**Stepper motor with plug-in cable**

**Who needs it**
- We supply a large maker of office machines. It needs one motor to turn pulleys and feed rollers in small, exact steps without a position sensor.
- It reopens our supply terms every year against rival motors. The motor must therefore drop into its standard mounting, waste little material and need little hand work.
- Volume: 200,000 a year.

**Performance**
- 1.8° a step, both ways, without end stops.
- Bipolar driver, 1.4 A a phase: 0.45 N·m running up to 200 rpm, 0.5 N·m peak.
- Unipolar driver, 2 A a phase: 0.2 N·m at 1,000 rpm.
- Both drivers chop 24 V. The same motor and cable must suit both.
- About 7.5 W at standstill, cold.

**Loads**
- 88 N across the shaft, 12.8 mm from the mounting face.
- 225 N pushing the shaft in.
- A 5 kg weight standing or hanging on the shaft, without the shaft shifting.
- An 80 N knock on the cable's connection at the motor.

**Must fit**
- NEMA 23: pilot 38.1 mm, 1.6 mm high; four 5 mm holes on a 47.14 mm square, for M4 screws with nuts behind.
- Pulley: shaft 6.35 mm, 20.3 mm out, with a 15 mm long flat, 5.8 mm over the flat.
- Host cable: six-way Souriau Qikmate, 1.6 mm contacts on a 5.08 mm grid.

**Size and mass**
- At most 50 mm deep behind the mounting face, in a 65 mm square bay.
- On one side the cable's connection and first bend may reach 50 mm from the shaft's axis.
- Under 600 g with cable.

**Cable**
- At least 200 mm long, guarded against rubbing.
- Replaceable without opening the motor.

**Environment**
- Indoors, dry, some paper dust, air up to 40 °C.
- Bolted to a metal bracket, holding at full current without a time limit.
- Winding insulation to class B, 130 °C.

**Design reasoning**

**Two hundred steps in a short frame**

The step angle settles the type of motor. A two-phase motor with a plain magnet rotor needs 100 magnet poles for 1.8°. On a rotor of about 31 mm each pole would be 0.97 mm wide, and much of its flux would leak to its neighbours. A hybrid gets the same step from 50 iron teeth at 1.94 mm pitch and one simple ring magnet, so I take the hybrid.

The rotor has two toothed cores, 8 mm long each, turned half a tooth pitch (3.6°) apart, with a 1 mm neodymium ring between them. It is 30.88 mm across. For 0.45 N·m the air gap must carry a shear of 0.45 / (π/2 × 0.03088² × 0.016) = 19 kPa. I expect a hybrid to reach that if the gap is small, so I set it at 0.06 mm.

The stator has eight poles with six teeth each, in a stack 22 mm high and 56 mm across. A larger bore is tempting, since torque rises with its square. But a 34 mm bore gives only 20% more there, and moves the poles' shoes out by 1.5 mm. That costs three of the ten 0.48 mm turns in every layer. The bore stays at 31 mm.

Two kinds of driver mean a centre tap in each phase, so six leads. Each pole carries 60 turns of 0.45 mm wire, 30 for each half. A half phase is 120 turns of about 71 mm, or 8.55 m: 0.0175 × 8.55 / 0.159 = 0.94 Ω. At 2 A the two phases lose 2 × 0.94 × 2² = 7.5 W. End to end at 1.4 A they lose nearly the same, but each pole gets 84 ampere-turns instead of 60. That is why the bipolar driver gives the running torque. The half winding, with its lower inductance, suits top speed. I estimate holding torques of 0.63 and 0.49 N·m.

**Keeping a 0.06 mm gap**

The two end bells hold the bearings, so they decide whether the rotor runs clear. If the tie screws located them, a 3 mm screw in a 3.4 mm hole could shift a bell by 0.2 mm, three times the gap. Instead each bell has a 30.98 mm spigot that enters the stator's own bore by 2 mm. Spigot and bearing seat are turned in one chucking. The spigot can shift 0.01 mm and the bearing 0.0075 mm in its 22.015 mm seat. That leaves 0.042 mm for bearing play, runout and the tolerances on these diameters, which have to be summed before release.

The bells are aluminium A380. Steel spigots would lie 0.3 and 0.7 mm from the rotor's ends and draw off its flux. At 200,000 a year they are die-cast, with 1.5° and 3° of draft and 0.4 mm left on the turned faces. Four M3 × 35 screws pass between the coil room and the corner notches into about 4.4 mm of full thread in the rear bell. Their heads sit 0.45 mm below the mounting face. The notches leave nearly 4.5 mm from a mounting hole's axis to the front bell's wall, and an M4 nut needs 4.04 mm.

**Push, pull and side load**

A plain 6.35 mm shaft has no shoulder to take 225 N and would need rings or spacers. I step it: 8 mm journals for two 608 bearings, a 10.5 mm seat for the cores and a 12 mm collar. The shaft is stainless 303, which is practically non-magnetic. Ordinary steel through the magnet's bore would short its two sides.

The bearings' centres are 29.45 mm apart and the side load acts 18.35 mm beyond the front one. That bearing carries 88 × 47.8 / 29.45 = 143 N and the rear one 55 N. The shaft is weakest where it steps down to 6.35 mm: 88 × 14.25 / 25.1 = 50 MPa. On a turning shaft that stress reverses, so fatigue governs. Even if the sharp corner doubles it, 100 MPa stands against an endurance limit of about 240 MPa for 303.

Thrust runs from the collar through the rear bearing straight into the rear bell. A wave washer ahead of the front bearing presses the same way with 63 N. A hanging 5 kg pulls with 49 N, and the rotor adds about 1 N, so the rotor stays seated. Stack heights vary, so a shim chosen for each gauged stack keeps the preload between 57 and 69 N. A harder pull can move the rotor 0.15 mm, until the washer is flat.

**Getting six wires out**

Leads soldered in through a grommet are simple, but a damaged cable would then mean opening the motor. So there is a socket at the motor. On the rear face it would stand 10.3 mm off its board, 6.1 mm beyond the body. With a 7.6 mm bundle bent flat behind it the depth is 42 + 6.1 + 7.6 = 55.7 mm, against 50. I lay a side-entry JST XH header in a ledge of the rear bell instead. Its contacts bear 3 A.

The header is soldered to a ring-shaped FR4 board under the rear coil ends. The winder wraps the wire ends on six pins in the rear insulator, and the board is soldered to these pins. Nobody has to handle loose winding ends. Solder joints shouldn't take an 80 N knock, so the header meets a buttress on the insulator after 0.1 mm, and the board meets a flat on the bell's hub after the same distance. Two staked posts take the pull. A polyester sheet and a small moulded cradle keep the joints off the aluminium.

The cable is six 22 AWG leads, crimped at both ends, in a loose polyolefin sleeve about 260 mm long with two ties. I leave the sleeve unshrunk so that it bends easily.

**Tooling and building it**

- **Laminations:** M400-50A, 0.5 mm, from one progressive die. The rotor's sheets are blanked out of the stator's bore, so 32 of the 44 discs in each motor are used. Half-sheared pegs hold the sheets together. The bore is honed and the rotor ground.
- **Insulators and cradle:** moulded in glass-filled PBT. The insulators enter the slots from opposite ends, and the coils are needle-wound over them. Neighbouring coils are 1.5 mm apart at their closest, and the needle is 1.2 mm.
- **Shaft:** turned and knurled from bar, then ground on its journals and output end.

The motor is built face down. Shim and washer go into the front bell, then the wound stator with its board, then the rotor, guided between centres. Sheet, cradle, rear bell and four screws follow. The magnet goes in unmagnetised, so the rotor draws in no chips and drops in without sticking. The closed motor is magnetised in a pulse coil. The harness is made separately and plugged in last. Only the harness is a service part.

**Against the brief**

- 1.8° steps, endless both ways: met, 50 teeth and two phases.
- 0.45 N·m to 200 rpm, 0.5 peak, 0.2 at 1,000 rpm: expected, to be tested.
- Both drivers at 24 V: met at standstill, with six leads and a drop of at most 1.4 × 1.88 = 2.6 V cold, about a third more when hot; at speed the torque test must show it. Standstill power: met, 7.5 W.
- 88 N across and 225 N in: met by calculation. With the preload the rear bearing sees up to 294 N of thrust. The usual limit for so small a bearing is a quarter of its static capacity, about 340 N for a 608, so the margin is thin.
- 5 kg standing or hanging: met, 57 N of preload at least against a 50 N pull. Above that a pull shifts the rotor.
- 80 N knock: to be tested. The solder joints see up to 0.1 mm before the stops meet.
- NEMA 23, pulley and host plug: met. Pilot 38.1 × 1.6 mm, 5 mm holes on a 47.14 mm square; shaft 6.35 mm, 20.3 mm out, its 15 mm flat at 5.8 mm; six 1.6 mm contacts on a 5.08 mm grid.
- Depth: met, 42 mm of 50. Bay: met, 56.6 mm of 65 across the rear bell. Connector side: met, about 45 mm of 50 to the outside of the cable's bend.
- Mass: about 470 g plus 25 g of harness, to be weighed. The limit leaves 105 g for error.
- Cable length and replacement: met, about 260 mm against 200, and it unplugs. Guarding: open, as the leads are uncovered for a few millimetres at each end of the sleeve, which must be lengthened to reach both housings. The socket holds by friction only, so I still have to ask the buyer to tie the cable down.
- Heat: to be tested. I estimate 88 °C in the winding on a metal bracket, against class B's 130 °C. The header lies between the winding and the 70 °C case, so it must be measured against its own 85 °C; above that it needs a type rated hotter. Without a bracket the winding could reach 120 °C, too near its limit for an estimate and too hot for the header. The bracket is a condition of use.
- Dust: to be tested. The bearings are shielded, but the connector's opening isn't sealed, and dust can reach the gap through the slots.
- Little waste and hand work: not costed. Choosing a shim for every motor is the step I would most like to lose.

design.py (build123d, millimetres) builds the pieces and their assembly, and ends with product, the parts list, where each made piece names the folder of its shop programs. Its other words: bodies: what moves as one, the first standing still; joins: how the copies of a body hold; joints: a tree, each at 0 in the pose drawn; flexible: thin and springy; cables: drawn only; order: each copy with the way it comes from, and how far; show: about six seconds of the product at work; set: formed after fitting; in_place: wound, tied or threaded where it sits; yearly: how many are made in a year; spec: the ratings, loads, sizes and flows of such a product; drives: what moves each axis; tools: tool points with their payload. Part 1 of 2:

FILE: design.py
"""Size 23 two-phase hybrid stepper motor, 1.8 degrees a step, with its plug-in harness."""

from bisect import bisect
from functools import cache
from math import cos, radians, sin, tan

from build123d import *


SHEET_STEEL, INSULATION = "electrical steel M400-50A", "PBT-GF30 V0"

# NEMA 23 mounting face and shaft
FLANGE, FLANGE_T, FLANGE_R = 56.4, 4.8, 4.6
MOUNT_PITCH, MOUNT_D, MOUNT_CSK = 47.14, 5.0, 5.8
PILOT_D, PILOT_H = 38.1, 1.6
SHAFT_D, SHAFT_OUT = 6.35, 20.3
SHAFT_FLAT, SHAFT_FLAT_L, SHAFT_FLAT_ANGLE = 5.8, 15.0, 36

# Body
BODY, SIDE_W, CORNER_R, NOTCH_R = 56.0, 38.0, 1.5, 3.0
REAR_H, FRONT_H = 11.5, 8.5
SHEET_T, STATOR_SHEETS = 0.5, 44
STACK = SHEET_T * STATOR_SHEETS  # the die gauges the strip and counts the sheets to suit, which holds this within 0.25
Z_STACK_TOP = REAR_H + STACK
Z_MID = REAR_H + STACK / 2
Z_FACE = Z_STACK_TOP + FRONT_H
SEAM_W, SEAM_RAMP, SEAM_DEPTH = 1.0, 0.5, 0.15  # mismatch notch in the middle of each side of the stack

# Tie screws ISO 7046 M3 x 35, in a pinwheel
TIE_X, TIE_Y, TIE_HOLE, TIE_CSK = -16.0, -23.8, 3.4, 7.1
SCREW_D, SCREW_PITCH, SCREW_HEAD, SCREW_HEAD_H = 3.0, 0.5, 5.6, 1.6
SCREW_TURN = 20
SCREW_L = 35.0
SCREW_SINK = (TIE_CSK - SCREW_D) / 2 - SCREW_HEAD_H
TAP_CSK = 3.4

# Magnetic circuit
BORE, AIR_GAP = 31.0, 0.06
POLES, POLE_TEETH, ROTOR_TEETH = 8, 6, 50
TOOTH_PITCH = 360 / ROTOR_TEETH
TOOTH_GAP, TOOTH_R, STATOR_TOOTH_H, ROTOR_TOOTH_H = 1.1, 0.25, 0.8, 1.0  # a tooth is 0.43 of the pitch
HALF_POLE = 180 / POLES
POLE_W, POLE_NECK, SHOE_SLOPE = 5.5, 17.4, 28
SLOT_BACK, SLOT_CHORD, SLOT_MOUTH, SLOT_R = 24.4, 25.2, 1.6, 0.5
PEG_D, PEG_H, PEG_FIT = 1.5, 0.25, 0.02  # half-sheared pegs interlock the sheets
YOKE_PEG, POLE_PEG_R = (25.4, 11.0), 19.5
ROTOR_D, CORE_SHEETS, ROTOR_PEGS, ROTOR_PEG_R = BORE - 2 * AIR_GAP, 16, 4, 10.0
CORE_L = CORE_SHEETS * SHEET_T  # the die holds a pair of cores within 0.25 in all
MAGNET_D, MAGNET_BORE, MAGNET_T = 28.0, 11.0, 1.0  # the bore slides over the crests of the shaft's knurl
SPIGOT_D, SPIGOT_OUT, SPIGOT_IN, LEAD_IN = 30.98, 2.0, 0.3, 0.3  # centres each bell in four sheets of the stator's bore
CORE_GAP = 0.3  # to the rear spigot; 0.7 is left to the front one, where the stacks' tolerances gather
Z_CORE = REAR_H + SPIGOT_OUT + CORE_GAP
Z_MAGNET = Z_CORE + CORE_L

# Bearings 608ZZ in 22 H7 seats, on 8 k5 journals against the shaft's shoulders
BEARING_BORE, BEARING_D, BEARING_W, BEARING_EDGE = 8.0, 22.0, 7.0, 0.3
INNER_RING_D, OUTER_RING_BORE, RING_GAP, BALL_D = 12.5, 17.6, 0.1, 3.97
SEAT_D, JOURNAL_D, FRONT_SEAT, REAR_SEAT = 22.015, 8.005, 7.5, 8.0
CORE_SEAT_D, CORE_BORE, COLLAR_D = 10.5, 10.44, 12.0  # the cores are pressed on a knurl, up to the collar
KNURL_DEPTH = 0.15  # its crests rise as far above the seat
UNDERCUT_W, UNDERCUT_H = 0.8, 0.2  # at the collar it is only one sheet wide
# Thrust into the motor goes from the collar through the rear bearing straight into the rear bell.
# The wave washer lies ahead of the front bearing and presses the same way with 63 N, so a pull of the payload's 49 N doesn't lift the rotor.
# A harder pull moves it 0.15, where the washer is flat at 90 N and 1240 MPa and still springs back.
WAVE_D, WAVE_BORE, WAVE_T, WAVES, WAVE_FREE, WAVE_GAP = 21.6, 17.0, 0.4, 3, 0.9, 0.55
# DIN 988 shims of 0.2 to 0.8 in all, in steps of 0.05, are chosen for each gauged stack; they keep the preload between 57 and 69 N.
SHIM_D, SHIM_BORE, SHIM_T = 21.8, 16.0, 0.5
Z_SHIM = Z_STACK_TOP + FRONT_SEAT - SHIM_T
Z_BEARINGS = (REAR_H - REAR_SEAT, Z_SHIM - WAVE_GAP - BEARING_W)
Z_SHAFT = Z_BEARINGS[0] - 0.6
SHAFT_L = Z_FACE + SHAFT_OUT - Z_SHAFT
SHAFT_STEP = Z_BEARINGS[1] + BEARING_W + 0.6 - Z_SHAFT
REAR_SHOULDER, COLLAR_FACE, FRONT_SHOULDER = (z - Z_SHAFT for z in (Z_BEARINGS[0] + BEARING_W, Z_CORE, Z_BEARINGS[1]))
TIP_CHAMFER, CENTRE_D = 0.6, 1.8

# Die-cast bells
DRAFT_OUT, DRAFT_IN, STOCK, CAST_R = 1.5, 3.0, 0.4, 1.0
FRONT_PARTING, REAR_PARTING, PARTING_STEP, REAR_EDGE_R = 7.2, 1.0, 0.12, 0.5
BOSS_D, BOSS_H, RIM_IN_D, GROOVE_D, GROOVE_DEPTH = 25.0, 1.3, 35.6, 31.6, 0.7
SHAFT_HOLE = 9.5  # in both bells
ROOM, ROOM_R, FRONT_ROOF, REAR_FLOOR = 25.0, 3.0, 5.8, 2.0  # eight-sided room for the coil ends
RELIEF_D, RELIEF_H = 16.5, 0.5  # keeps the seat's shoulder off the inner ring
LEDGE_W, LEDGE_IN_W, LEDGE_X, LEDGE_FLOOR, LEDGE_STEP_X = 21.0, 18.6, -33.3, 1.4, -24.2
STOP_X, STOP_W, Z_STOP, STOP_GAP = -16.1, 8.0, 3.7, 0.1  # a flat on the rear hub stops the board when the socket is knocked

# Insulators and winding, class B
LINER_T, LINER_GAP, LINER_L, LINER_R, MOULD_DRAFT = 1.0, 0.05, 10.7, 0.25, 0.5
RING_OUT, RING_BORE, RING_H, CAP_T, CAP_R = 24.4, 33.4, 4.2, 1.0, 0.75
BOSS_AT, PIN_BOSS_D, NEEDLE_ROOM = 24.0, 2.6, 5.4  # bosses in the rear insulator's corners, and the gaps in its wall above them
FRONT_WALL_H, WIRE_POST_D, WIRE_POST_H = 3.0, 2.4, 2.3  # the front insulator's wall, and its corner posts for the crossover wires
TERMINAL_D, TERMINAL_L, TERMINAL_BORE, TERMINAL_GRIP, TERMINAL_WRAPS = 1.0, 8.0, 0.94, 3.4, 3
BOARD_POSTS, POST_D, STUD_D, STUD_HEAD_D, STUD_HEAD_H = (155.5, 204.5), 2.0, 1.3, 2.1, 0.5
BUTTRESS_W, BUTTRESS_H, RIB_W, RIB_H = 14.0, 2.4, 1.2, 5.8  # backs the header
COPPER_D, WIRE_D, COIL_TURNS, COIL_LAYERS = 0.45, 0.48, 10, 6  # the wire bare and over its enamel; turns in a layer
SEAT_FROM, COIL_FROM, COIL_R = 18.1, 18.3, 0.8
COIL_L, COIL_T = COIL_TURNS * WIRE_D, COIL_LAYERS * WIRE_D
COIL_IN_W, COIL_IN_H = POLE_W + 2 * (LINER_GAP + LINER_T + 0.1), STACK + 2 * CAP_T
Z_COIL_END = Z_MID - COIL_IN_H / 2 - COIL_T
# A phase is one unbroken wire. From pin 1 it lays three layers on each pole in this order, in alternating sense, and wraps the centre tap's pin;
# it comes back with three more layers on each, in the same sense as before, and ends on pin 2.
PHASES = {"A": (90, 180, 270, 360), "B": (315, 405, 495, 585)}
TERMINALS = {phase + name: (poles[end] + way * HALF_POLE, poles[end]) for phase, poles in PHASES.items()  # each pin's angle, and its pole
             for name, end, way in (("1", 0, -1), ("_COM", -1, 1), ("2", 0, 1))}
HALF_PHASE_OHMS, AMPS = 0.94, 2

# Terminal board and what lies under it
Z_BOARD, BOARD_T, BOARD_OUT, BOARD_BORE = 4.2, 1.0, 24.3, 34.0
Z_BOARD_TOP = Z_BOARD + BOARD_T
TONGUE_W, TONGUE_X, PIN_HOLE, TERMINAL_HOLE, STUD_HOLE = 17.0, -32.2, 0.95, 1.3, 1.5
FILM_T, FILM_OUT, FILM_BORE = 0.25, 23.5, 35.4
CRADLE_W, CRADLE_WALL, CRADLE_PLAY, CRADLE_BACK_X, CRADLE_PEG_X, CRADLE_PEG_Y = 17.2, 0.9, 0.2, -24.5, -29.8, 6.0

# JST XH connector: header S6B-XH-A-1, housing XHP-6, contacts SXH-001T
WAYS, XH_PITCH, XH_POST = 6, 2.5, 0.64
XH_W, XH_H, XH_SHROUD, XH_L, XH_ROW, XH_WALL, XH_DEEP = 17.4, 6.1, 7.0, 11.5, 7.6, 0.8, 4.5
XH_OUT, XH_RIB_Y, XH_RIB_W, XH_CAVITY = 3.3, 6.7, 1.3, (2.0, 2.6)
XH_GRIP, XH_LANCE_X, XH_LANCE_L, LANCE_H, LANCE_T = 0.04, 1.2, 2.4, 0.4, 0.2
XH_TAIL = 1.5  # the posts are cropped to this below the board
XH_Y = [(k - (WAYS - 1) / 2) * XH_PITCH for k in range(WAYS)]
Z_XH = Z_BOARD_TOP + XH_H / 2

# Host plug Souriau Qikmate SMS6P-1 with size 16 pins
PLUG_PITCH, PLUG_PIN_D, PLUG_PIN_TIP, PLUG_CAVITY = 5.08, 1.6, 32.3, 3.8
PLUG_BODY_L, PLUG_W, PLUG_H = 25.5, 11.2, 15.6
PLUG_L, GUARD_L, GUARD_W, GUARD_H, GUARD_LIP = 33.5, 9.3, 12.7, 18.6, 3.6
EAR_L, EAR_W, EAR_H, EAR_R = 2.7, 16.2, 2.1, 0.8
SPINE_W, SPINE_H, WEB_AT, WEB_T = 3.6, 0.4, 15.5, 0.8  # a low rib under each latch, and the web that the latch rocks on
PAD_W, FINGER_W = 5.6, 3.2  # a latch's two parts; their outlines are depth from the rear face and height over the side
LATCH_PAD = [(9.6, 2.2), (9.6, 4.7), (12.8, 4.7), (13.4, 3.6), (21.0, 3.6), (21.0, 0), (19.4, 0), (19.4, 2.2)]
LATCH_FINGER = [(21.0, 2.0), (21.0, 3.4), (33.7, 3.0), (33.7, 1.9), (31.6, 0.3), (30.6, 0.3), (30.6, 1.7)]
PLUG_CRIMP, PLUG_NECK, PLUG_BARREL_END, PLUG_BARREL_D = (7.0, 11.0), (14.0, 18.0), 22.0, 2.6  # depths from the rear face
PLUG_PLACE = Pos(-11.9, -45.3, 10.8) * Rot(Z=-27.5) * Rot(Y=7.7) * Rot(X=-31)
PLUG_GRID = [(y * PLUG_PITCH / 2, z * PLUG_PITCH) for y, z in ((1, 0), (-1, 1), (-1, -1), (1, -1), (1, 1), (-1, 0))]

# Harness: the sleeve's rows are x, y, z and its diameter there
LEAD_D, BUNDLE_R, SLEEVE_WALL, PINCH_D, SLEEVE_STEP = 1.6, 1.65, 0.25, 5.4, 1.6
CREASES = ((35, 160), (76, 150), (83, 170), (105, 150), (120, 140), (127, 140), (150, 140), (165, 140), (193, 150), (211, 160), (225, 140))  # along the sleeve, and round it
CREASE_L = 3.5  # how far a crease reaches each way
BUNDLE_PLACES, BUNDLE_TWIST = (185, 65, 305, 245, 125, 5), 85  # degrees round the bundle at the host plug, and its twist from end to end
LEAD_COLOURS = ("#e0512a", "#eeeeea", "#1f6fd0", "#2e8b57", "#e3c62a", "#151515")
SLEEVE = [(-41, -1.5, 13, 7.6), (-40, 2, 17.5, 7.9), (-39.5, 5, 20.5, 7.8), (-39, 8, 24, PINCH_D), (-38.5, 12.5, 27, 7.8), (-37, 18, 30, 7.4),
          (-34.5, 25, 33.5, 6.7), (-30, 35, 36, 7.3), (-23, 46, 38.5, 7.6), (-14, 57, 41, 8.1), (-5, 61.5, 42, 9), (7, 61, 40.5, 7.2),
          (16.5, 57.5, 39, 9), (23.5, 54.5, 37, 7.4), (30, 48.5, 34.5, 8.3), (37.5, 36, 31, 8), (42.5, 24, 26.5, 9.2), (44.5, 11.5, 23, 7.4),
          (44, -3.5, 19.5, 7.4), (41, -17.5, 16.5, 6.4), (35, -28, 14, 6.8), (27.5, -36.5, 13, 8.2), (20.5, -42, 12.5, 7.5), (16, -44.5, 12, 7.8),
          (11, -46, 12, PINCH_D), (6.5, -46.5, 11.5, 7.6), (-0.5, -46.5, 11, 8.6), (-8, -47, 11, 8.9)]
STRAP_W, STRAP_T, STRAP_HEAD = 2.5, 0.9, (3.4, 4.4, 4.6)
STRAPS = ((3, 195), (24, 132))  # the sleeve's row, and the turn of the head about it
LABEL_T, LABEL_R, RATING_LABEL, RATING_LABEL_Z = 0.1, 0.6, (25.5, 15.2), 25.0
PLUG_LABEL, PLUG_LABEL_X = (5.3, 10.4), -5.6


def slope(degrees):
    return tan(radians(degrees))


def polar(r, degrees, *z):
    return (r * cos(radians(degrees)), r * sin(radians(degrees)), *z)


def turned(x, y, degrees):
    c, s = polar(1, degrees)
    return x * c - y * s, x * s + y * c


TIES = [turned(TIE_X, TIE_Y, 90 * k) for k in range(4)]
STATOR_HOLES = TIES + [(-x, y) for x, y in TIES]  # eight, so that the stack fits either way up
STATOR_PEGS = [turned(*YOKE_PEG, 90 * k) for k in range(4)] + [polar(POLE_PEG_R, 360 / POLES * k) for k in range(POLES)]
TERMINAL_PINS = [polar(BOSS_AT, angle) for angle, _ in TERMINALS.values()]
POSTS = [polar(BOSS_AT, angle) for angle in BOARD_POSTS]
WIRE_POSTS = [polar(BOSS_AT, HALF_POLE * (2 * k + 1)) for k in range(POLES)]
MOUNTS = [turned(MOUNT_PITCH / 2, MOUNT_PITCH / 2, 90 * k) for k in range(4)]
UP, DOWN = [0, 0, 1], [0, 0, -1]
ON_BASE = (Align.CENTER, Align.CENTER, Align.MIN)
HANGING = (Align.CENTER, Align.CENTER, Align.MAX)
ALONG_X = (Align.MIN, Align.CENTER, Align.CENTER)
BACK_X = (Align.MAX, Align.CENTER, Align.CENTER)
FROM_CORNER = (Align.MIN, Align.CENTER, Align.MIN)


def section(*corners):
    """Half a section to turn about z, from corners (r, z) or (r, z, radius)."""
    with BuildSketch(Plane.XZ) as half:
        Polygon(*[c[:2] for c in corners], align=None)
        for c in corners:
            if len(c) > 2:
                fillet(half.vertices().sort_by_distance(c[:2])[0], c[2])
    return half.sketch


def notched(grow=0.0):
    """The body's outline: a square with its corners notched for the mounting bolts."""
    with BuildSketch() as outline:
        Rectangle(BODY + 2 * grow, SIDE_W + 2 * grow)
        Rectangle(SIDE_W + 2 * grow, BODY + 2 * grow)
        fillet(outline.vertices().sort_by_distance((0, 0))[:4], NOTCH_R - grow)
        fillet(outline.vertices().sort_by_distance((0, 0))[-8:], CORNER_R + grow)
    return outline.sketch


def octagon(apothem, radius=0.0):
    with BuildSketch() as outline:
        RegularPolygon(apothem, POLES, major_radius=False, rotation=HALF_POLE)
        if radius:
            fillet(outline.vertices(), radius)
    return outline.sketch


def slot_corners(inset=0.0, mouth=SLOT_MOUTH, reach=BORE / 2 - 1):
    """A winding slot about +x, from its mouth round to its mouth; inset moves its walls in."""
    side, back = POLE_W / 2 + inset, SLOT_BACK - inset
    neck = turned(POLE_NECK + inset * slope(45 - SHOE_SLOPE / 2), side, -HALF_POLE)
    lip = (neck[0] + (neck[1] + mouth / 2) * slope(SHOE_SLOPE - HALF_POLE), -mouth / 2)
    chord = (SLOT_CHORD - inset - back * cos(radians(HALF_POLE))) / sin(radians(HALF_POLE))
    half = [(reach, -mouth / 2), lip, neck, turned(back, side, -HALF_POLE), turned(back, chord, -HALF_POLE)]
    return half + [(x, -y) for x, y in reversed(half)]


def slot_outline(corners, radius):
    with BuildSketch() as slot:
        Polygon(*corners, align=None)
        fillet([v for v in slot.vertices() if abs(v.Y) > SLOT_MOUTH], radius)
    return slot.sketch


def tapered(sketch, height, degrees):
    """A level sketch extruded up or down, its sides leaning in by the draft."""
    with BuildPart() as prism:
        extrude(sketch, abs(height), dir=(0, 0, height))
        sides = [f for f in prism.faces() if abs(f.normal_at().Z) < 0.5]
        draft(sides, Plane((0, 0, sketch.bounding_box().min.Z), z_dir=(0, 0, height)), degrees)
    return prism.part


def coil_room(depth, stock):
    """The eight-sided hollow of a bell above its rim; the hub is set into it afterwards."""
    with BuildPart() as room:
        grow = stock * slope(DRAFT_IN)
        extrude(Plane.XY.offset(-stock) * octagon(ROOM + grow, ROOM_R), depth + stock, taper=DRAFT_IN)
        fillet(room.faces().sort_by(Axis.Z)[-1].edges(), CAST_R)
    return room.part


def hub_section(depth, seat, stock):
    """A bell's hub as cast, from its spigot up to the bell's floor, and the core of its bearing seat."""
    end, r, seat_r = -SPIGOT_OUT - stock, SPIGOT_D / 2 + stock, SEAT_D / 2 - 0.25
    root, core_top = r + (depth - end) * slope(DRAFT_IN), seat + RELIEF_H - stock
    hub = section((0, end), (r, end), (root, depth, CAST_R), (root + 1.5, depth), (root + 1.5, depth + 0.5), (0, depth + 0.5))
    core = section((0, end), (seat_r, end), (seat_r - (seat - end) * slope(DRAFT_IN), seat - stock, CAST_R),
                   (RELIEF_D / 2 - stock, seat - stock), (RELIEF_D / 2 - 2 * stock, core_top), (0, core_top))
    return hub, core


def stack_side_cut(seat):
    """What the lathe takes off a bell's inner side: rim, spigot and bearing seat."""
    r, seat_r, air = SPIGOT_D / 2, SEAT_D / 2, -3.0
    return section((0, air), (FLANGE, air), (FLANGE, 0), (r + 2, 0), (r + 2, SPIGOT_IN), (r, SPIGOT_IN, 0.2), (r, LEAD_IN - SPIGOT_OUT),
                   (r - LEAD_IN, -SPIGOT_OUT), (seat_r + LEAD_IN, -SPIGOT_OUT), (seat_r, LEAD_IN - SPIGOT_OUT), (seat_r, seat, 0.2),
                   (RELIEF_D / 2, seat), (RELIEF_D / 2, seat + RELIEF_H, 0.2), (SHAFT_HOLE / 2, seat + RELIEF_H), (SHAFT_HOLE / 2, 2 * REAR_H), (0, 2 * REAR_H))


@cache
def front_bell_casting():
    """The front bell as it leaves the die; z = 0 is the rim that lies on the stack."""
    under, face, top = FRONT_H - FLANGE_T, FRONT_H + STOCK, FRONT_H + PILOT_H + STOCK
    floor, pilot_r = FRONT_H - GROOVE_DEPTH, PILOT_D / 2 + STOCK
    rim_r = RIM_IN_D / 2 + STOCK * (RIM_IN_D - GROOVE_D) / 2 / (PILOT_H + GROOVE_DEPTH)
    hub, core = hub_section(FRONT_ROOF, FRONT_SEAT, STOCK)
    with BuildPart() as bell:
        with BuildSketch(Plane.XY.offset(FRONT_PARTING), mode=Mode.PRIVATE) as flange:
            RectangleRounded(FLANGE, FLANGE, FLANGE_R)
        # Above the parting line the flange steps in, and its edge is round
        with BuildSketch(Plane.XY.offset(FRONT_PARTING), mode=Mode.PRIVATE) as crown:
            RectangleRounded(FLANGE - 2 * PARTING_STEP, FLANGE - 2 * PARTING_STEP, FLANGE_R - PARTING_STEP)
        add(tapered(crown.sketch, face - FRONT_PARTING, DRAFT_IN))
        fillet(bell.faces().sort_by(Axis.Z)[-1].edges(), CAST_R)
        add(tapered(flange.sketch, under - FRONT_PARTING, DRAFT_OUT))
        grow = (FLANGE - BODY) / 2 - (FRONT_PARTING - under) * slope(DRAFT_OUT)
        add(tapered(Plane.XY.offset(under) * notched(grow), -under - STOCK, DRAFT_OUT))
        revolve(section((0, face), (pilot_r + 0.1, face), (pilot_r, top), (0, top)), Axis.Z)
        # Ring groove between the pilot's rim and the middle boss
        revolve(section((0, top), (0, FRONT_H + BOSS_H), (BOSS_D / 2, FRONT_H + BOSS_H, 0.3), (BOSS_D / 2 + 0.2, floor, 0.8),
                        (GROOVE_D / 2, floor, 2), (rim_r, top)), Axis.Z, mode=Mode.SUBTRACT)
        add(coil_room(FRONT_ROOF, STOCK), mode=Mode.SUBTRACT)
        revolve(hub, Axis.Z)
        revolve(core, Axis.Z, mode=Mode.SUBTRACT)
        # Cored leads for the mounting holes
        with Locations(*[(x, y, under) for x, y in MOUNTS]):
            core_r = MOUNT_D / 2 - 0.25
            Cone(core_r, core_r - (face - under) * slope(DRAFT_IN), face - under, align=ON_BASE, mode=Mode.SUBTRACT)
    return bell.part


def make_front_bell():
    top, r = FRONT_H + PILOT_H, PILOT_D / 2
    with BuildPart() as bell:
        add(front_bell_casting())
        revolve(stack_side_cut(FRONT_SEAT), Axis.Z, mode=Mode.SUBTRACT)
        # Mounting face and pilot of NEMA 23
        revolve(section((0, top), (r - LEAD_IN, top), (r, top - LEAD_IN), (r, FRONT_H, 0.2), (FLANGE, FRONT_H), (FLANGE, top + 2), (0, top + 2)),
                Axis.Z, mode=Mode.SUBTRACT)
        with Locations(*[(x, y, FRONT_H) for x, y in MOUNTS]):
            CounterSinkHole(MOUNT_D / 2, MOUNT_CSK / 2, FLANGE_T, 90)
        with Locations(*[(x, y, FRONT_H) for x, y in TIES]):
            CounterSinkHole(TIE_HOLE / 2, TIE_CSK / 2, FRONT_H, 90)
    return bell.part


@cache
def rear_bell_casting():
    """The rear bell as it leaves the die; z = 0 is the motor's rear face."""
    top, depth = REAR_H + STOCK, REAR_H - REAR_FLOOR
    grow = (REAR_H - REAR_PARTING) * slope(DRAFT_OUT)
    hub, core = hub_section(depth, REAR_SEAT, STOCK)
    rim = Pos(Z=REAR_H) * Rot(X=180)
    with BuildPart() as bell:
        with BuildSketch(Plane.XY.offset(REAR_PARTING), mode=Mode.PRIVATE) as outline:
            add(notched(grow))
            with Locations((LEDGE_X - grow, 0)):
                Rectangle(8, LEDGE_W + 2 * grow, align=(Align.MIN, Align.CENTER))
            fillet(outline.vertices().group_by(Axis.X)[0], 0.8)
            fillet([v for v in outline.vertices() if abs(abs(v.Y) - LEDGE_W / 2 - grow) < 0.01 and v.X > -BODY / 2 - 1], 0.5)
        add(tapered(outline.sketch, top - REAR_PARTING, DRAFT_OUT))
        add(tapered(outline.sketch, -REAR_PARTING, DRAFT_IN))
        fillet(bell.faces().sort_by(Axis.Z)[0].edges(), REAR_EDGE_R)
        add(rim * coil_room(depth, STOCK), mode=Mode.SUBTRACT)
        # The ledge's channel takes the header and its cradle
        with BuildSketch(Plane.YZ.offset(LEDGE_X - 1)):
            mouth = LEDGE_IN_W / 2 + STOCK * slope(DRAFT_IN)
            foot = LEDGE_IN_W / 2 - (REAR_H - LEDGE_FLOOR) * slope(DRAFT_IN)
            Polygon((-foot, LEDGE_FLOOR), (foot, LEDGE_FLOOR), (mouth, top), (-mouth, top), align=None)
        extrude(amount=LEDGE_STEP_X - LEDGE_X + 1, mode=Mode.SUBTRACT)
        with BuildSketch(Plane.XZ):
            Polygon((LEDGE_STEP_X, LEDGE_FLOOR), (LEDGE_STEP_X + 2, REAR_FLOOR + 0.3), (LEDGE_STEP_X, REAR_FLOOR + 1.5), align=None)
        extrude(amount=foot, both=True, mode=Mode.SUBTRACT)
        revolve(rim * hub, Axis.Z)
        revolve(rim * core, Axis.Z, mode=Mode.SUBTRACT)
    return bell.part


def make_rear_bell():
    with BuildPart() as bell:
        add(rear_bell_casting())
        revolve(Pos(Z=REAR_H) * Rot(X=180) * stack_side_cut(REAR_SEAT), Axis.Z, mode=Mode.SUBTRACT)
        with Locations((STOP_X, 0, Z_STOP)):
            Box(1, STOP_W, REAR_H - Z_STOP, align=(Align.MAX, Align.CENTER, Align.MIN), mode=Mode.SUBTRACT)
        with Locations(*[(x, y, REAR_H) for x, y in TIES]):
            CounterSinkHole(SCREW_D / 2, TAP_CSK / 2, REAR_H, 90)  # tapped M3
    return bell.part


def tooth_gap_angles():
    return [360 / POLES * pole + TOOTH_PITCH * (k - (POLE_TEETH - 2) / 2) for pole in range(POLES) for k in range(POLE_TEETH - 1)]


@cache
def stator_sheet():
    slot = slot_outline(slot_corners(), SLOT_R)
    with BuildSketch() as sheet:
        add(notched())
        with PolarLocations(BODY / 2, 4):
            s, ramp = SEAM_W / 2, SEAM_W / 2 + SEAM_RAMP
            Polygon((0, ramp), (-SEAM_DEPTH, s), (-SEAM_DEPTH, -s), (0, -ramp), align=None, mode=Mode.SUBTRACT)
        Circle(BORE / 2, mode=Mode.SUBTRACT)
        with PolarLocations(0, POLES, HALF_POLE):
            add(slot, mode=Mode.SUBTRACT)
        with Locations(*[Rot(Z=a) * Pos(BORE / 2, 0) for a in tooth_gap_angles()]):
            RectangleRounded(2 * STATOR_TOOTH_H, TOOTH_GAP, TOOTH_R, mode=Mode.SUBTRACT)
        with Locations(*STATOR_HOLES):
            Circle(TIE_HOLE / 2, mode=Mode.SUBTRACT)
    return sheet.sketch


@cache
def rotor_sheet():
    with BuildSketch() as sheet:
        Circle(ROTOR_D / 2)
        Circle(CORE_BORE / 2, mode=Mode.SUBTRACT)
        with PolarLocations(ROTOR_D / 2, ROTOR_TEETH, TOOTH_PITCH / 2):
            SlotOverall(2 * ROTOR_TOOTH_H, TOOTH_GAP, mode=Mode.SUBTRACT)
    return sheet.sketch


def rotor_pegs():
    return [polar(ROTOR_PEG_R, 360 / ROTOR_PEGS * k) for k in range(ROTOR_PEGS)]


def interlocked(sheet, pegs):
    """A lamination with pegs above and pits below."""
    with BuildPart() as lamination:
        extrude(sheet, SHEET_T)
        with Locations(*[(x, y, SHEET_T) for x, y in pegs]):
            Cylinder(PEG_D / 2, PEG_H, align=ON_BASE)
        with Locations(*pegs):
            Cylinder((PEG_D - PEG_FIT) / 2, PEG_H, align=ON_BASE, mode=Mode.SUBTRACT)
    return lamination.part


def pierced(sheet, pegs):
    """The last lamination of a stack, with holes for the pegs below it."""
    with BuildPart() as lamination:
        extrude(sheet, SHEET_T)
        with Locations(*pegs):
            Hole((PEG_D - PEG_FIT) / 2)
    return lamination.part


def make_stator_lamination():
    return interlocked(stator_sheet(), STATOR_PEGS)


def bore_lead_in(z, way):
    """The chamfer at an end of the stack's bore; way points out of the stack."""
    return section((0, z), (BORE / 2 + LEAD_IN, z), (BORE / 2 - LEAD_IN, z - 2 * way * LEAD_IN), (0, z - 2 * way * LEAD_IN))


def make_stator_first_lamination():
    with BuildPart() as lamination:
        add(interlocked(stator_sheet(), STATOR_PEGS))
        revolve(bore_lead_in(0, -1), Axis.Z, mode=Mode.SUBTRACT)
    return lamination.part


def make_stator_end_lamination():
    with BuildPart() as lamination:
        add(pierced(stator_sheet(), STATOR_PEGS))
        revolve(bore_lead_in(SHEET_T, 1), Axis.Z, mode=Mode.SUBTRACT)
    return lamination.part


def make_rotor_lamination():
    return interlocked(rotor_sheet(), rotor_pegs())


def make_rotor_end_lamination():
    """It lies at an end of the rotor, and its chamfer leads into the stator's bore."""
    r = ROTOR_D / 2
    with BuildPart() as lamination:
        add(pierced(rotor_sheet(), rotor_pegs()))
        revolve(section((r - LEAD_IN, SHEET_T), (r + LEAD_IN, SHEET_T - 2 * LEAD_IN), (r + LEAD_IN, SHEET_T)), Axis.Z, mode=Mode.SUBTRACT)
    return lamination.part


def shaft_profile(stock=0.0):
    """The shaft's outline (r, z) from its rear end; stock stays on the ground diameters."""
    journal, collar, seat, out = JOURNAL_D / 2 + stock, COLLAR_D / 2, CORE_SEAT_D / 2, SHAFT_D / 2 + stock
    return [(journal - LEAD_IN - stock, 0), (journal, LEAD_IN + stock), (journal, REAR_SHOULDER), (collar, REAR_SHOULDER),
            (collar, COLLAR_FACE), (seat, COLLAR_FACE), (seat, FRONT_SHOULDER - LEAD_IN), (seat - LEAD_IN, FRONT_SHOULDER), (journal, FRONT_SHOULDER),
            (journal, SHAFT_STEP - LEAD_IN - stock), (journal - LEAD_IN - stock, SHAFT_STEP), (out, SHAFT_STEP),
            (out, SHAFT_L - TIP_CHAMFER - stock), (out - TIP_CHAMFER - stock, SHAFT_L)]


def shaft_undercuts():
    """Diameter, start and width of the grooves that let bearings and core lie flat on their shoulders."""
    seats = (BEARING_BORE, REAR_SHOULDER - UNDERCUT_W, UNDERCUT_W), (CORE_SEAT_D, COLLAR_FACE, SHEET_T), (BEARING_BORE, FRONT_SHOULDER, UNDERCUT_W)
    return [(d - 2 * UNDERCUT_H, z, width) for d, z, width in seats]


def make_shaft():
    centre = CENTRE_D / 2 / slope(30)
    with BuildPart() as shaft:
        revolve(section((0, centre), (CENTRE_D / 2, 0), *shaft_profile(), (CENTRE_D / 2, SHAFT_L), (0, SHAFT_L - centre)), Axis.Z)
        for d, z, width in shaft_undercuts():
            with Locations((0, 0, z)):
                add(ring(COLLAR_D + 1, d, width), mode=Mode.SUBTRACT)
        with Locations((SHAFT_FLAT - SHAFT_D / 2, 0, SHAFT_L)):
            Box(SHAFT_D, SHAFT_D, SHAFT_FLAT_L, align=(Align.MIN, Align.CENTER, Align.MAX), mode=Mode.SUBTRACT)
    return shaft.part


def ring(outside, bore, height, edge=0.0):
    with BuildPart() as part:
        Cylinder(outside / 2, height, align=ON_BASE)
        Hole(bore / 2)
        if edge:
            chamfer(part.edges().filter_by(GeomType.CIRCLE), edge)
    return part.part


def make_shim():
    return ring(SHIM_D, SHIM_BORE, SHIM_T)


def make_magnet():
    return ring(MAGNET_D, MAGNET_BORE, MAGNET_T, 0.15)


def make_bearing_inner_ring():
    with BuildPart() as part:
        add(ring(INNER_RING_D, BEARING_BORE, BEARING_W, BEARING_EDGE))
        with Locations((0, 0, BEARING_W / 2)):
            Torus((BEARING_BORE + BEARING_D) / 4, BALL_D / 2 + 0.02, mode=Mode.SUBTRACT)
    return part.part


def make_bearing_outer_ring():
    """The outer ring with its balls, and two shields that lie a little below its faces."""
    with BuildPart() as part:
        add(ring(BEARING_D, OUTER_RING_BORE, BEARING_W, BEARING_EDGE))
        with Locations((0, 0, BEARING_EDGE), (0, 0, BEARING_W - BEARING_EDGE - 0.6)):
            add(ring(OUTER_RING_BORE + 1, INNER_RING_D + 2 * RING_GAP, 0.6))
        with Locations((0, 0, BEARING_W / 2)):
            Torus((BEARING_BORE + BEARING_D) / 4, BALL_D / 2)  # the row of balls
    return part.part


def make_wave_washer():
    """Drawn at its free height: its crests reach into shim and bearing, which is the preload"""
    swing = (WAVE_FREE - WAVE_T) / 2
    rims = [Edge.make_spline([polar(d / 2, a, swing * cos(radians(WAVES * a))) for a in range(0, 360, 10)], periodic=True) for d in (WAVE_BORE, WAVE_D)]
    with BuildPart() as washer:
        add(Solid.extrude(Pos(Z=-WAVE_T / 2) * Face.make_surface_from_curves(*rims), (0, 0, WAVE_T)))
    return washer.part


def drafted(outline, z_from, z_to):
    """A prism that has this outline at z = 0 and narrows downward by the mould's draft."""
    with BuildPart() as prism:
        extrude(Plane.XY.offset(z_from) * outline, z_to - z_from, dir=(0, 0, 1))
        draft([f for f in prism.faces() if abs(f.normal_at().Z) < 0.5], Plane.XY, -MOULD_DRAFT)
    return prism.part


def winding_rooms(height, bosses=()):
    """The inside of the eight slot liners, through the whole insulator; the bosses stand into it."""
    slot = slot_outline(slot_corners(LINER_GAP + LINER_T, SLOT_MOUTH + 0.6), LINER_R)
    with BuildSketch() as slots:
        with PolarLocations(0, POLES, HALF_POLE):
            add(slot)
        for place in bosses:
            with Locations(place):
                Circle(PIN_BOSS_D / 2, mode=Mode.SUBTRACT)
    return [drafted(face, -LINER_L, height) for face in slots.faces()]


def winding_seat(height):
    """The room for a coil's end above one pole, whose cap has rounded edges for the wire."""
    length = SLOT_BACK - LINER_GAP - LINER_T - SEAT_FROM
    with BuildSketch() as plan:
        with Locations((SEAT_FROM, 0)):
            Rectangle(length, COIL_IN_W + 1, align=(Align.MIN, Align.CENTER))
    with BuildPart() as seat:
        add(drafted(plan.sketch, CAP_T - CAP_R, height))
        with BuildSketch(Plane.YZ):
            RectangleRounded(COIL_IN_W - 0.1, 2 * CAP_T, CAP_R)
        extrude(amount=RING_OUT, mode=Mode.SUBTRACT)
    return seat.part


def insulator_body(height, bosses=()):
    """End ring with eight winding seats, tip flanges and slot liners; z = 0 lies on the stack, the liners point down."""
    liner = drafted(slot_outline(slot_corners(LINER_GAP, SLOT_MOUTH + 0.3)[1:-1], LINER_R + LINER_T), -LINER_L, 0)
    rooms, seat = winding_rooms(height, bosses), winding_seat(height)
    with BuildPart() as body:
        extrude(octagon(RING_OUT, 1), height, taper=MOULD_DRAFT)
        Cone(RING_BORE / 2, RING_BORE / 2 + height * slope(2 * MOULD_DRAFT), height, align=ON_BASE, mode=Mode.SUBTRACT)
        with PolarLocations(0, POLES, HALF_POLE):
            add(liner)
        add(rooms, mode=Mode.SUBTRACT)
        with PolarLocations(0, POLES):
            add(seat, mode=Mode.SUBTRACT)
    return body.part


def make_front_insulator():
    """A boss in each corner carries a post; the crossover wires hook behind the posts and run along the top of the wall."""
    body = insulator_body(RING_H, WIRE_POSTS)
    with BuildPart() as insulator:
        add(body)
        with BuildSketch(Plane.XY.offset(FRONT_WALL_H)):
            add(octagon(ROOM))
            Circle(COIL_FROM + COIL_L / 2, mode=Mode.SUBTRACT)
        extrude(amount=RING_H - FRONT_WALL_H, mode=Mode.SUBTRACT)
        with Locations(*[(x, y, FRONT_WALL_H) for x, y in WIRE_POSTS]):
            Cone(WIRE_POST_D / 2, WIRE_POST_D / 2 - WIRE_POST_H * slope(MOULD_DRAFT), WIRE_POST_H, align=ON_BASE)
    return insulator.part


def make_rear_insulator(staked=True):
    """Wall and tip flanges reach to the board and carry it."""
    board, back = REAR_H - Z_BOARD_TOP, LEDGE_X + XH_SHROUD + STOP_GAP
    body = insulator_body(board, TERMINAL_PINS + POSTS)
    with BuildPart() as insulator:
        add(body)
        # The corners are cut down, so that the winder's needle can circle the terminal pins
        with BuildSketch(Plane.XY.offset(RING_H)):
            with PolarLocations(BOSS_AT, POLES, HALF_POLE):
                Rectangle(NEEDLE_ROOM, NEEDLE_ROOM)
        extrude(amount=board - RING_H, taper=-2 * MOULD_DRAFT, mode=Mode.SUBTRACT)
        with Locations(*[(x, y, RING_H) for x, y in TERMINAL_PINS]):
            CounterSinkHole(TERMINAL_BORE / 2, TERMINAL_BORE / 2 + 0.15, TERMINAL_GRIP, 60)
        # A buttress, with ribs between the header's posts, takes the plug's push into the stack
        depth = -back - RING_OUT + LINER_T / 2
        with BuildSketch():
            with Locations((back, 0)):
                Rectangle(depth, BUTTRESS_W, align=(Align.MIN, Align.CENTER))
        extrude(amount=BUTTRESS_H, taper=MOULD_DRAFT)
        with BuildSketch():
            with Locations(*[(back, y + XH_PITCH / 2) for y in XH_Y[:-1]]):
                Rectangle(depth, RIB_W, align=(Align.MIN, Align.CENTER))
        extrude(amount=RIB_H, taper=MOULD_DRAFT)
        chamfer(insulator.edges().filter_by(Axis.Y).filter_by_position(Axis.Z, RIB_H - 0.01, RIB_H + 0.01).group_by(Axis.X)[0], LEAD_IN)
        # Two staked posts take the plug's pull off the solder joints
        with Locations(*[(x, y, RING_H) for x, y in POSTS]):
            Cone(POST_D / 2, POST_D / 2 - (board - RING_H) * slope(MOULD_DRAFT), board - RING_H, align=ON_BASE)
        with Locations(*[(x, y, board) for x, y in POSTS]):
            if staked:
                Cylinder(STUD_D / 2, BOARD_T, align=ON_BASE)
                with Locations((0, 0, BOARD_T)):
                    Cylinder(STUD_HEAD_D / 2, STUD_HEAD_H, align=ON_BASE)
            else:
                Cylinder(STUD_D / 2, BOARD_T + STUD_HEAD_H * (STUD_HEAD_D / STUD_D) ** 2 + LEAD_IN / 3, align=ON_BASE)
                chamfer(insulator.edges().group_by(Axis.Z)[-1], LEAD_IN)
    return insulator.part


def make_terminal_pin():
    with BuildPart() as pin:
        Cylinder(TERMINAL_D / 2, TERMINAL_L, align=HANGING)
        chamfer(pin.edges().filter_by(GeomType.CIRCLE), LEAD_IN)
    return pin.part


def make_coil():
    """60 turns about x, 30 for each half of the phase. With its enamel the coil fills COIL_L by COIL_T; drawn is the copper, closed up to one ring"""
    thick = COIL_LAYERS * COPPER_D
    with BuildPart() as coil:
        with BuildSketch(Plane.YZ):
            RectangleRounded(COIL_IN_W + 2 * thick, COIL_IN_H + 2 * thick, COIL_R + thick)
            RectangleRounded(COIL_IN_W, COIL_IN_H, COIL_R, mode=Mode.SUBTRACT)
        extrude(amount=COIL_TURNS * COPPER_D / 2, both=True)
    return coil.part


@cache
def board_outline():
    with BuildSketch() as outline:
        add(octagon(BOARD_OUT, 2))
        Circle(BOARD_BORE / 2, mode=Mode.SUBTRACT)
        # The tongue carries the header; its heel stands in the bore, before the stop on the hub
        with Locations((TONGUE_X, 0)):
            Rectangle(STOP_X - STOP_GAP - TONGUE_X, TONGUE_W, align=(Align.MIN, Align.CENTER))
        fillet([v for v in outline.vertices() if abs(abs(v.Y) - TONGUE_W / 2) < 0.01], 0.5)
        fillet([v for v in outline.vertices() if abs(v.X - STOP_X + STOP_GAP) < 0.01], 2)
    return outline.sketch


def board_fixing_holes():
    return POSTS + [(CRADLE_PEG_X, s * CRADLE_PEG_Y) for s in (-1, 1)]


def make_terminal_board():
    with BuildPart() as board:
        extrude(board_outline(), BOARD_T)
        with Locations(*[(LEDGE_X + XH_ROW, y) for y in XH_Y]):
            Hole(PIN_HOLE / 2)
        with Locations(*TERMINAL_PINS):
            Hole(TERMINAL_HOLE / 2)
        with Locations(*board_fixing_holes()):
            Hole(STUD_HOLE / 2)
    return board.part


def cradle_size():
    return CRADLE_BACK_X - LEDGE_X, Z_BOARD - LEDGE_FLOOR - CRADLE_PLAY


def make_header_cradle():
    """A tray under the board's tongue that covers the header's solder joints; x = 0 is its front."""
    length, height = cradle_size()
    with BuildPart(mode=Mode.PRIVATE) as hollow:
        with Locations((CRADLE_WALL, 0, CRADLE_WALL)):
            Box(2 * length, CRADLE_W - 2 * CRADLE_WALL, 2 * height, align=FROM_CORNER)
        fillet(hollow.edges(), CRADLE_WALL / 2)
    with BuildPart() as cradle:
        with BuildSketch():
            Rectangle(length, CRADLE_W, align=(Align.MIN, Align.CENTER))
        extrude(amount=height + BOARD_T, taper=MOULD_DRAFT)
        with Locations((CRADLE_WALL, 0, height)):
            Box(length, 2 * CRADLE_W, BOARD_T, align=FROM_CORNER, mode=Mode.SUBTRACT)
        add(hollow.part, mode=Mode.SUBTRACT)
        # Two pegs stand in the board
        with Locations(*[(CRADLE_PEG_X - LEDGE_X, s * CRADLE_PEG_Y, CRADLE_WALL) for s in (-1, 1)]):
            Cylinder(STUD_D / 2, height - CRADLE_WALL + BOARD_T, align=ON_BASE)
        pegs = cradle.edges().filter_by(GeomType.CIRCLE).filter_by(lambda e: abs(e.radius - STUD_D / 2) < 0.01).group_by(Axis.Z)
        fillet(pegs[0] + pegs[-1], LEAD_IN)
    return cradle.part


def make_insulating_sheet():
    with BuildPart() as film:
        with BuildSketch():
            add(octagon(FILM_OUT, ROOM_R))
            Circle(FILM_BORE / 2, mode=Mode.SUBTRACT)
        extrude(amount=FILM_T)
    return film.part


def label(size):
    with BuildPart() as film:
        with BuildSketch():
            RectangleRounded(*size, LABEL_R)
        extrude(amount=LABEL_T)
    return film.part


def make_rating_label():
    return label(RATING_LABEL)


def make_plug_label():
    return label(PLUG_LABEL)


def make_tie_screw():
    """ISO 7046, cross recess H1; z = 0 is the top of its head."""
    r, head = SCREW_D / 2, SCREW_HEAD / 2
    with BuildPart() as screw:
        revolve(section((0, 0), (head, 0), (head, head - r - SCREW_HEAD_H), (r, -SCREW_HEAD_H), (r, 0.35 - SCREW_L), (r - 0.35, -SCREW_L), (0, -SCREW_L)), Axis.Z)
        for plane in (Plane.XZ, Plane.YZ):
            with BuildSketch(plane):
                Polygon((-1.6, 0), (-0.5, -1.8), (0.5, -1.8), (1.6, 0), align=None)
            extrude(amount=0.35, both=True, mode=Mode.SUBTRACT)
        Cone(0.3, 0.95, 1.8, align=HANGING, mode=Mode.SUBTRACT)
    return screw.part


def make_header():
    """x = 0 is the mouth, z = 0 the line of the posts."""
    with BuildPart() as header:
        Box(XH_SHROUD, XH_W, XH_H, align=ALONG_X)
        Box(XH_DEEP, XH_W - 2 * XH_WALL, XH_H - 2 * XH_WALL, align=ALONG_X, mode=Mode.SUBTRACT)
        with Locations(*[(0, s * XH_RIB_Y, XH_H / 2) for s in (-1, 1)]):
            Box(3.6, XH_RIB_W + 0.1, 2 * XH_WALL, align=ALONG_X, mode=Mode.SUBTRACT)
        with Locations(*[(0, y, 0) for y in XH_Y]):
            Box(XH_SHROUD, XH_POST, XH_POST, align=ALONG_X, mode=Mode.SUBTRACT)
        # Two feet reach back along the board
        for y in (XH_W / 2, 1.2 - XH_W / 2):
            with BuildSketch(Plane.XZ.offset(-y)):
                Polygon((XH_SHROUD, -XH_H / 2), (XH_L, -XH_H / 2), (XH_L, -1.6), (XH_SHROUD + 1.5, -1.2), (XH_SHROUD, XH_H / 2), align=None)
            extrude(amount=1.2)
    return header.part


def make_header_pin():
    with BuildPart() as pin:
        with BuildLine(Plane.XZ):
            FilletPolyline((1.0, 0), (XH_ROW, 0), (XH_ROW, -XH_H / 2 - BOARD_T - XH_TAIL), radius=0.5)
        with BuildSketch(Plane.YZ.offset(1.0)):
            Rectangle(XH_POST, XH_POST)
        sweep()
    return pin.part


def make_socket_housing():
    """Its origin is the header's."""
    height = XH_H - 2 * XH_WALL - 0.1
    with BuildPart() as housing:
        with Locations((-XH_OUT, 0, 0)):
            Box(XH_OUT + XH_DEEP, XH_W - 2 * XH_WALL - 0.1, height, align=ALONG_X)
        with Locations((-XH_OUT, 0, 0)):
            Box(1.0, XH_W - 0.1, height + 0.8, align=ALONG_X)  # finger flange
        with Locations(*[(-XH_OUT, s * XH_RIB_Y, height / 2) for s in (-1, 1)]):
            Box(XH_OUT + 3.5, XH_RIB_W, 1.4, align=ALONG_X)  # key ribs
        with Locations(*[(-XH_OUT, y, 0) for y in XH_Y]):
            Box(XH_OUT + XH_DEEP - 0.6, *XH_CAVITY, align=ALONG_X, mode=Mode.SUBTRACT)
            Box(XH_OUT + XH_DEEP, 1.0, 1.0, align=ALONG_X, mode=Mode.SUBTRACT)
        with Locations(*[(XH_LANCE_X, y, -height / 2) for y in XH_Y]):
            Box(XH_LANCE_L + 0.3, 1.2, height, align=ALONG_X, mode=Mode.SUBTRACT)  # windows for the lances
    return housing.part


def lance(length):
    """A contact's barb: its tip stands above the origin, and its root lies along +x."""
    with BuildPart() as barb:
        with BuildSketch(Plane.XZ):
            Polygon((0, LANCE_H), (0, LANCE_H - LANCE_T), (length, -LANCE_T - 0.05), (length, -0.05), align=None)
        extrude(amount=0.4, both=True)
    return barb.part


def make_socket_contact():
    """A box that grips the post, a lance, and a barrel crimped on the lead."""
    with BuildPart() as contact:
        with Locations((0.6, 0, 0)):
            Box(XH_DEEP - 1.2, *XH_CAVITY, align=ALONG_X)
            Box(XH_DEEP, XH_POST - XH_GRIP, XH_POST, align=ALONG_X, mode=Mode.SUBTRACT)
        add(Pos(XH_LANCE_X, 0, -XH_CAVITY[1] / 2) * Rot(X=180) * lance(XH_LANCE_L))
        with BuildSketch(Plane.YZ.offset(0.6)):
            Circle(XH_CAVITY[0] / 2 - 0.03)
            Circle(LEAD_D / 2, mode=Mode.SUBTRACT)
        extrude(amount=-2.0)
    return contact.part


def make_host_plug():
    """x = 0 is the face where the leads enter; the pins point to -x."""
    with BuildPart() as plug:
        Box(PLUG_BODY_L, PLUG_W, PLUG_H, align=BACK_X)
        # Pin guards, each with two lips and a middle ridge
        with BuildSketch(Plane.YZ.offset(-PLUG_L)):
            w, top, inner, lip = GUARD_W / 2, GUARD_H / 2, PLUG_H / 2 + 0.2, GUARD_H / 2 - GUARD_LIP
            Polygon((-w, top), (-w, lip), (0.9 - w, lip), (2.6 - w, inner), (-1.6, inner), (0, lip + 0.8), (1.6, inner), (w - 2.6, inner), (w - 0.9, lip), (w, lip), (w, top), align=None)
            mirror(about=Plane.XZ)
        extrude(amount=GUARD_L)
        with Locations(*[(-PLUG_BODY_L, 0, s * (GUARD_H - GUARD_LIP) / 2) for s in (-1, 1)]):
            Box(PLUG_BODY_L + GUARD_L - PLUG_L, GUARD_W, GUARD_LIP, align=ALONG_X)
        # Ears for a strain-relief hood, and ribs along both sides
        with BuildSketch(Plane.YZ):
            with Locations(*[(0, s * (PLUG_H - EAR_H) / 2) for s in (-1, 1)]):
                RectangleRounded(EAR_W, EAR_H, EAR_R)
        extrude(amount=-EAR_L)
        Box(PLUG_BODY_L, PLUG_W + 2 * SPINE_H, SPINE_W, align=BACK_X)
        with Locations(*[(0, 0, s * (PLUG_H - GUARD_LIP) / 2) for s in (-1, 1)]):
            Box(PLUG_BODY_L, GUARD_W, GUARD_LIP, align=BACK_X)
        # Two rocking latches: thumb pad, bridge and barbed finger
        for outline, width in ((LATCH_PAD, PAD_W), (LATCH_FINGER, FINGER_W)):
            with BuildSketch():
                Polygon(*[(-depth, PLUG_W / 2 + height) for depth, height in outline], align=None)
                mirror(about=Plane.XZ)
            extrude(amount=width / 2, both=True)
        with Locations((-WEB_AT, 0, 0)):
            Box(WEB_T, PLUG_W + 2 * LATCH_PAD[0][1], PAD_W, align=BACK_X)
        # Six cavities, each with a neck that holds its pin
        with Locations(Plane.YZ):
            with Locations(*PLUG_GRID):
                Hole(PLUG_CAVITY / 2, PLUG_NECK[0])
                Hole(PLUG_BARREL_D / 2 + 0.02, PLUG_NECK[1])
        with BuildSketch(Plane.YZ.offset(-PLUG_NECK[1])):
            with Locations(*PLUG_GRID):
                Circle(PLUG_CAVITY / 2 - 0.1)
        extrude(amount=PLUG_NECK[1] - PLUG_BODY_L, mode=Mode.SUBTRACT)
    return plug.part


def make_plug_pin():
    """Along z from the plug's rear face: crimp barrel, a shoulder behind the cavity's neck, two lances ahead of it."""
    r, barrel, lead_r, stop = PLUG_PIN_D / 2, PLUG_BARREL_D / 2, LEAD_D / 2, PLUG_NECK[0]
    with BuildPart() as pin:
        revolve(section((0, PLUG_CRIMP[1]), (lead_r, PLUG_CRIMP[1]), (lead_r, PLUG_CRIMP[0]), (barrel, PLUG_CRIMP[0]), (barrel, stop - 1), (barrel + 0.4, stop - 1),
                        (barrel + 0.4, stop), (barrel, stop), (barrel, PLUG_BARREL_END), (r, PLUG_BARREL_END + 1), (r, PLUG_PIN_TIP, r - 0.1), (0, PLUG_PIN_TIP)), Axis.Z)
        with PolarLocations(barrel, 2, 90):
            add(Pos(Z=PLUG_NECK[1]) * Rot(Z=180) * Rot(Y=-90) * lance(PLUG_BARREL_END - PLUG_NECK[1] - 0.5))
    return pin.part

@cache
def sleeve_path():
    """The sleeve's middle line, and how far along it each row lies."""
    path = Edge.make_spline([row[:3] for row in SLEEVE])
    return path, [0, *[path.param_at_point(row[:3]) for row in SLEEVE[1:-1]], 1]


def sleeve_plane(along):
    """The plane across the sleeve at that share of its length; its x lies level."""
    path = sleeve_path()[0]
    way = path.tangent_at(along)
    return Plane(path.position_at(along), x_dir=Vector(0, 0, 1).cross(way), z_dir=way)


def sleeve_d(along):
    rows = sleeve_path()[1]
    k = min(bisect(rows, along), len(rows) - 1)
    t = (along - rows[k - 1]) / (rows[k] - rows[k - 1])
    return SLEEVE[k - 1][3] + (SLEEVE[k][3] - SLEEVE[k - 1][3]) * t * t * (3 - 2 * t)


def sleeve_ring(run, wall):
    """The sleeve's section, less wall, so far from its start; a crease presses one side in as far as the leads."""
    along = run / sleeve_path()[0].length
    place, turn = min(CREASES, key=lambda crease: abs(crease[0] - run))
    dent = (sleeve_d(along) - PINCH_D) / 2 * max(0, 1 - abs(place - run) / CREASE_L) ** 2
    return sleeve_plane(along).location * Pos(polar(-dent / 2, turn)) * Wire.make_circle((sleeve_d(along) - dent) / 2 - wall)


def make_sleeve():
    """Unshrunk tubing, pinched under the two ties and creased inside its bends; it is lofted from crease to crease."""
    stops, skins = [0, *[place for place, _ in CREASES], sleeve_path()[0].length], []
    for start, end in zip(stops, stops[1:]):
        steps = round((end - start) / SLEEVE_STEP)
        for wall in (0, SLEEVE_WALL):
            stretch = Solid.make_loft([sleeve_ring(start + (end - start) * k / steps, wall) for k in range(steps + 1)])
            skins += stretch.faces().filter_by(GeomType.BSPLINE)
    ends = [Face(sleeve_ring(run, 0), [sleeve_ring(run, SLEEVE_WALL)]) for run in (0, stops[-1])]
    with BuildPart() as sleeve:
        add(Solid(Shell(skins + ends)).fix())
    return sleeve.part


def make_cable_tie():
    """Drawn tight about z, its tail cut off at the head."""
    r = PINCH_D / 2
    with BuildPart() as tie:
        with Locations((r + 0.4, 0, 0)):
            Box(*STRAP_HEAD, align=ALONG_X)
        fillet(tie.edges(), 0.6)
        Cylinder(r + STRAP_T, STRAP_W)
        Hole(r)
        with Locations((r + STRAP_HEAD[0], 0.7, 0)):
            Box(0.7, STRAP_T, STRAP_W, align=ALONG_X)
    return tie.part


def copies(piece, count):
    return [f"{piece}-{k + 1}" for k in range(count)]


def pairs(names, how):
    return [[a, b, how] for a, b in zip(names, names[1:])]


def one_by_one(names, way, travel):
    return [{"put": [name], "from": way, "travel": travel} for name in names]


def cable(d, finish, points):
    return {"d": d, "finish": finish, "through": [["stator", list(point), list(way)] for point, way in points]}


def lead(k):
    """Lead k runs from its contact in the socket housing through the sleeve to its pin in the host plug."""
    rows = sleeve_path()[1]
    y, z = PLUG_GRID[k]
    points = [((LEDGE_X + 0.5, XH_Y[k], Z_XH), (-1, 0, 0)), ((LEDGE_X - XH_OUT, XH_Y[k], Z_XH), (-1, 0, 0))]
    for along in rows:
        plane = sleeve_plane(along)
        r = BUNDLE_R if 0 < along < 1 else (sleeve_d(along) - LEAD_D) / 2 - 2 * SLEEVE_WALL  # the leads spread at both mouths
        points.append((plane.from_local_coords(polar(r, BUNDLE_PLACES[k] - BUNDLE_TWIST * (1 - along), 0)), plane.z_dir))
    points += [((PLUG_PLACE * Pos(x, y, z)).position, -Plane(PLUG_PLACE).x_dir) for x in (-2.5, -PLUG_CRIMP[1])]
    return cable(LEAD_D, f"{LEAD_COLOURS[k]} plastic", points)


def terminal_wire(name):
    """The wire from a coil to its pin, wrapped round it and dip-soldered; a centre tap runs on, back to the same coil."""
    angle, pole = TERMINALS[name]
    way, top = (angle - pole) / HALF_POLE, REAR_H - RING_H - WIRE_D / 2
    pin, r = Vector(polar(BOSS_AT, angle, top)), COIL_FROM + COIL_L - (3 - way) * WIRE_D
    points = [(polar(r, pole, Z_COIL_END), polar(1, pole + 90 * way, -0.3))]
    for turn in range(0, 360 * TERMINAL_WRAPS + 1, 90):
        about = angle + 180 - way * turn
        points.append((pin + Vector(polar((TERMINAL_D + WIRE_D) / 2, about, -WIRE_D * turn / 360)), polar(1, about - 90 * way, -0.1)))
    if name.endswith("_COM"):
        back = polar(1, pole - 90 * way, 0.3)
        points[-2:] = [(polar(r + WIRE_D, pole + 8 * way, top - WIRE_D), back), (polar(r + WIRE_D, pole, Z_COIL_END), back)]
    return cable(WIRE_D, "copper", points)


def crossover(pole, level):
    """The wire from a pole to the next of its phase; it draws tight behind two posts of the front insulator, outside the needle's way through the slots."""
    z, top = Z_STACK_TOP + FRONT_WALL_H + (level + 0.5) * (WIRE_D + 0.02), Z_STACK_TOP + CAP_T + COIL_T
    r, wrap, rise = COIL_FROM + COIL_L - (2 - level % 2) * WIRE_D, (WIRE_POST_D + WIRE_D) / 2, max(z - top, 0) / 2
    posts = [(Vector(polar(BOSS_AT, corner, z)) + Vector(polar(wrap, about, 0)), polar(1, about + 90, 0))
             for corner in (pole + HALF_POLE, pole + 90 - HALF_POLE) for about in (corner - HALF_POLE, corner, corner + HALF_POLE)]
    start, end = (polar(r, pole + 4, top), polar(1, pole + 80, rise)), (polar(r, pole + 86, top), polar(1, pole + 190, -rise))
    return cable(WIRE_D, "copper", [start, *posts, end])


if __name__ == "__main__":
    stator_lamination, rotor_lamination, rotor_end = make_stator_lamination(), make_rotor_lamination(), make_rotor_end_lamination()
    inner_ring, outer_ring, terminal, coil, screw = make_bearing_inner_ring(), make_bearing_outer_ring(), make_terminal_pin(), make_coil(), make_tie_screw()
    header_pin, contact, plug_pin, cable_tie = make_header_pin(), make_socket_contact(), make_plug_pin(), make_cable_tie()
    cores = [Pos(Z=Z_MAGNET) * Rot(Z=TOOTH_PITCH / 2) * Rot(X=180), Pos(Z=Z_MAGNET + MAGNET_T)]
    coils = [Rot(Z=360 / POLES * k) * Pos(COIL_FROM + COIL_L / 2, 0, Z_MID) * Rot(Z=180 * (k // 2)) for k in range(POLES)]  # a phase's coils alternate in sense
    header = Pos(LEDGE_X, 0, Z_XH)
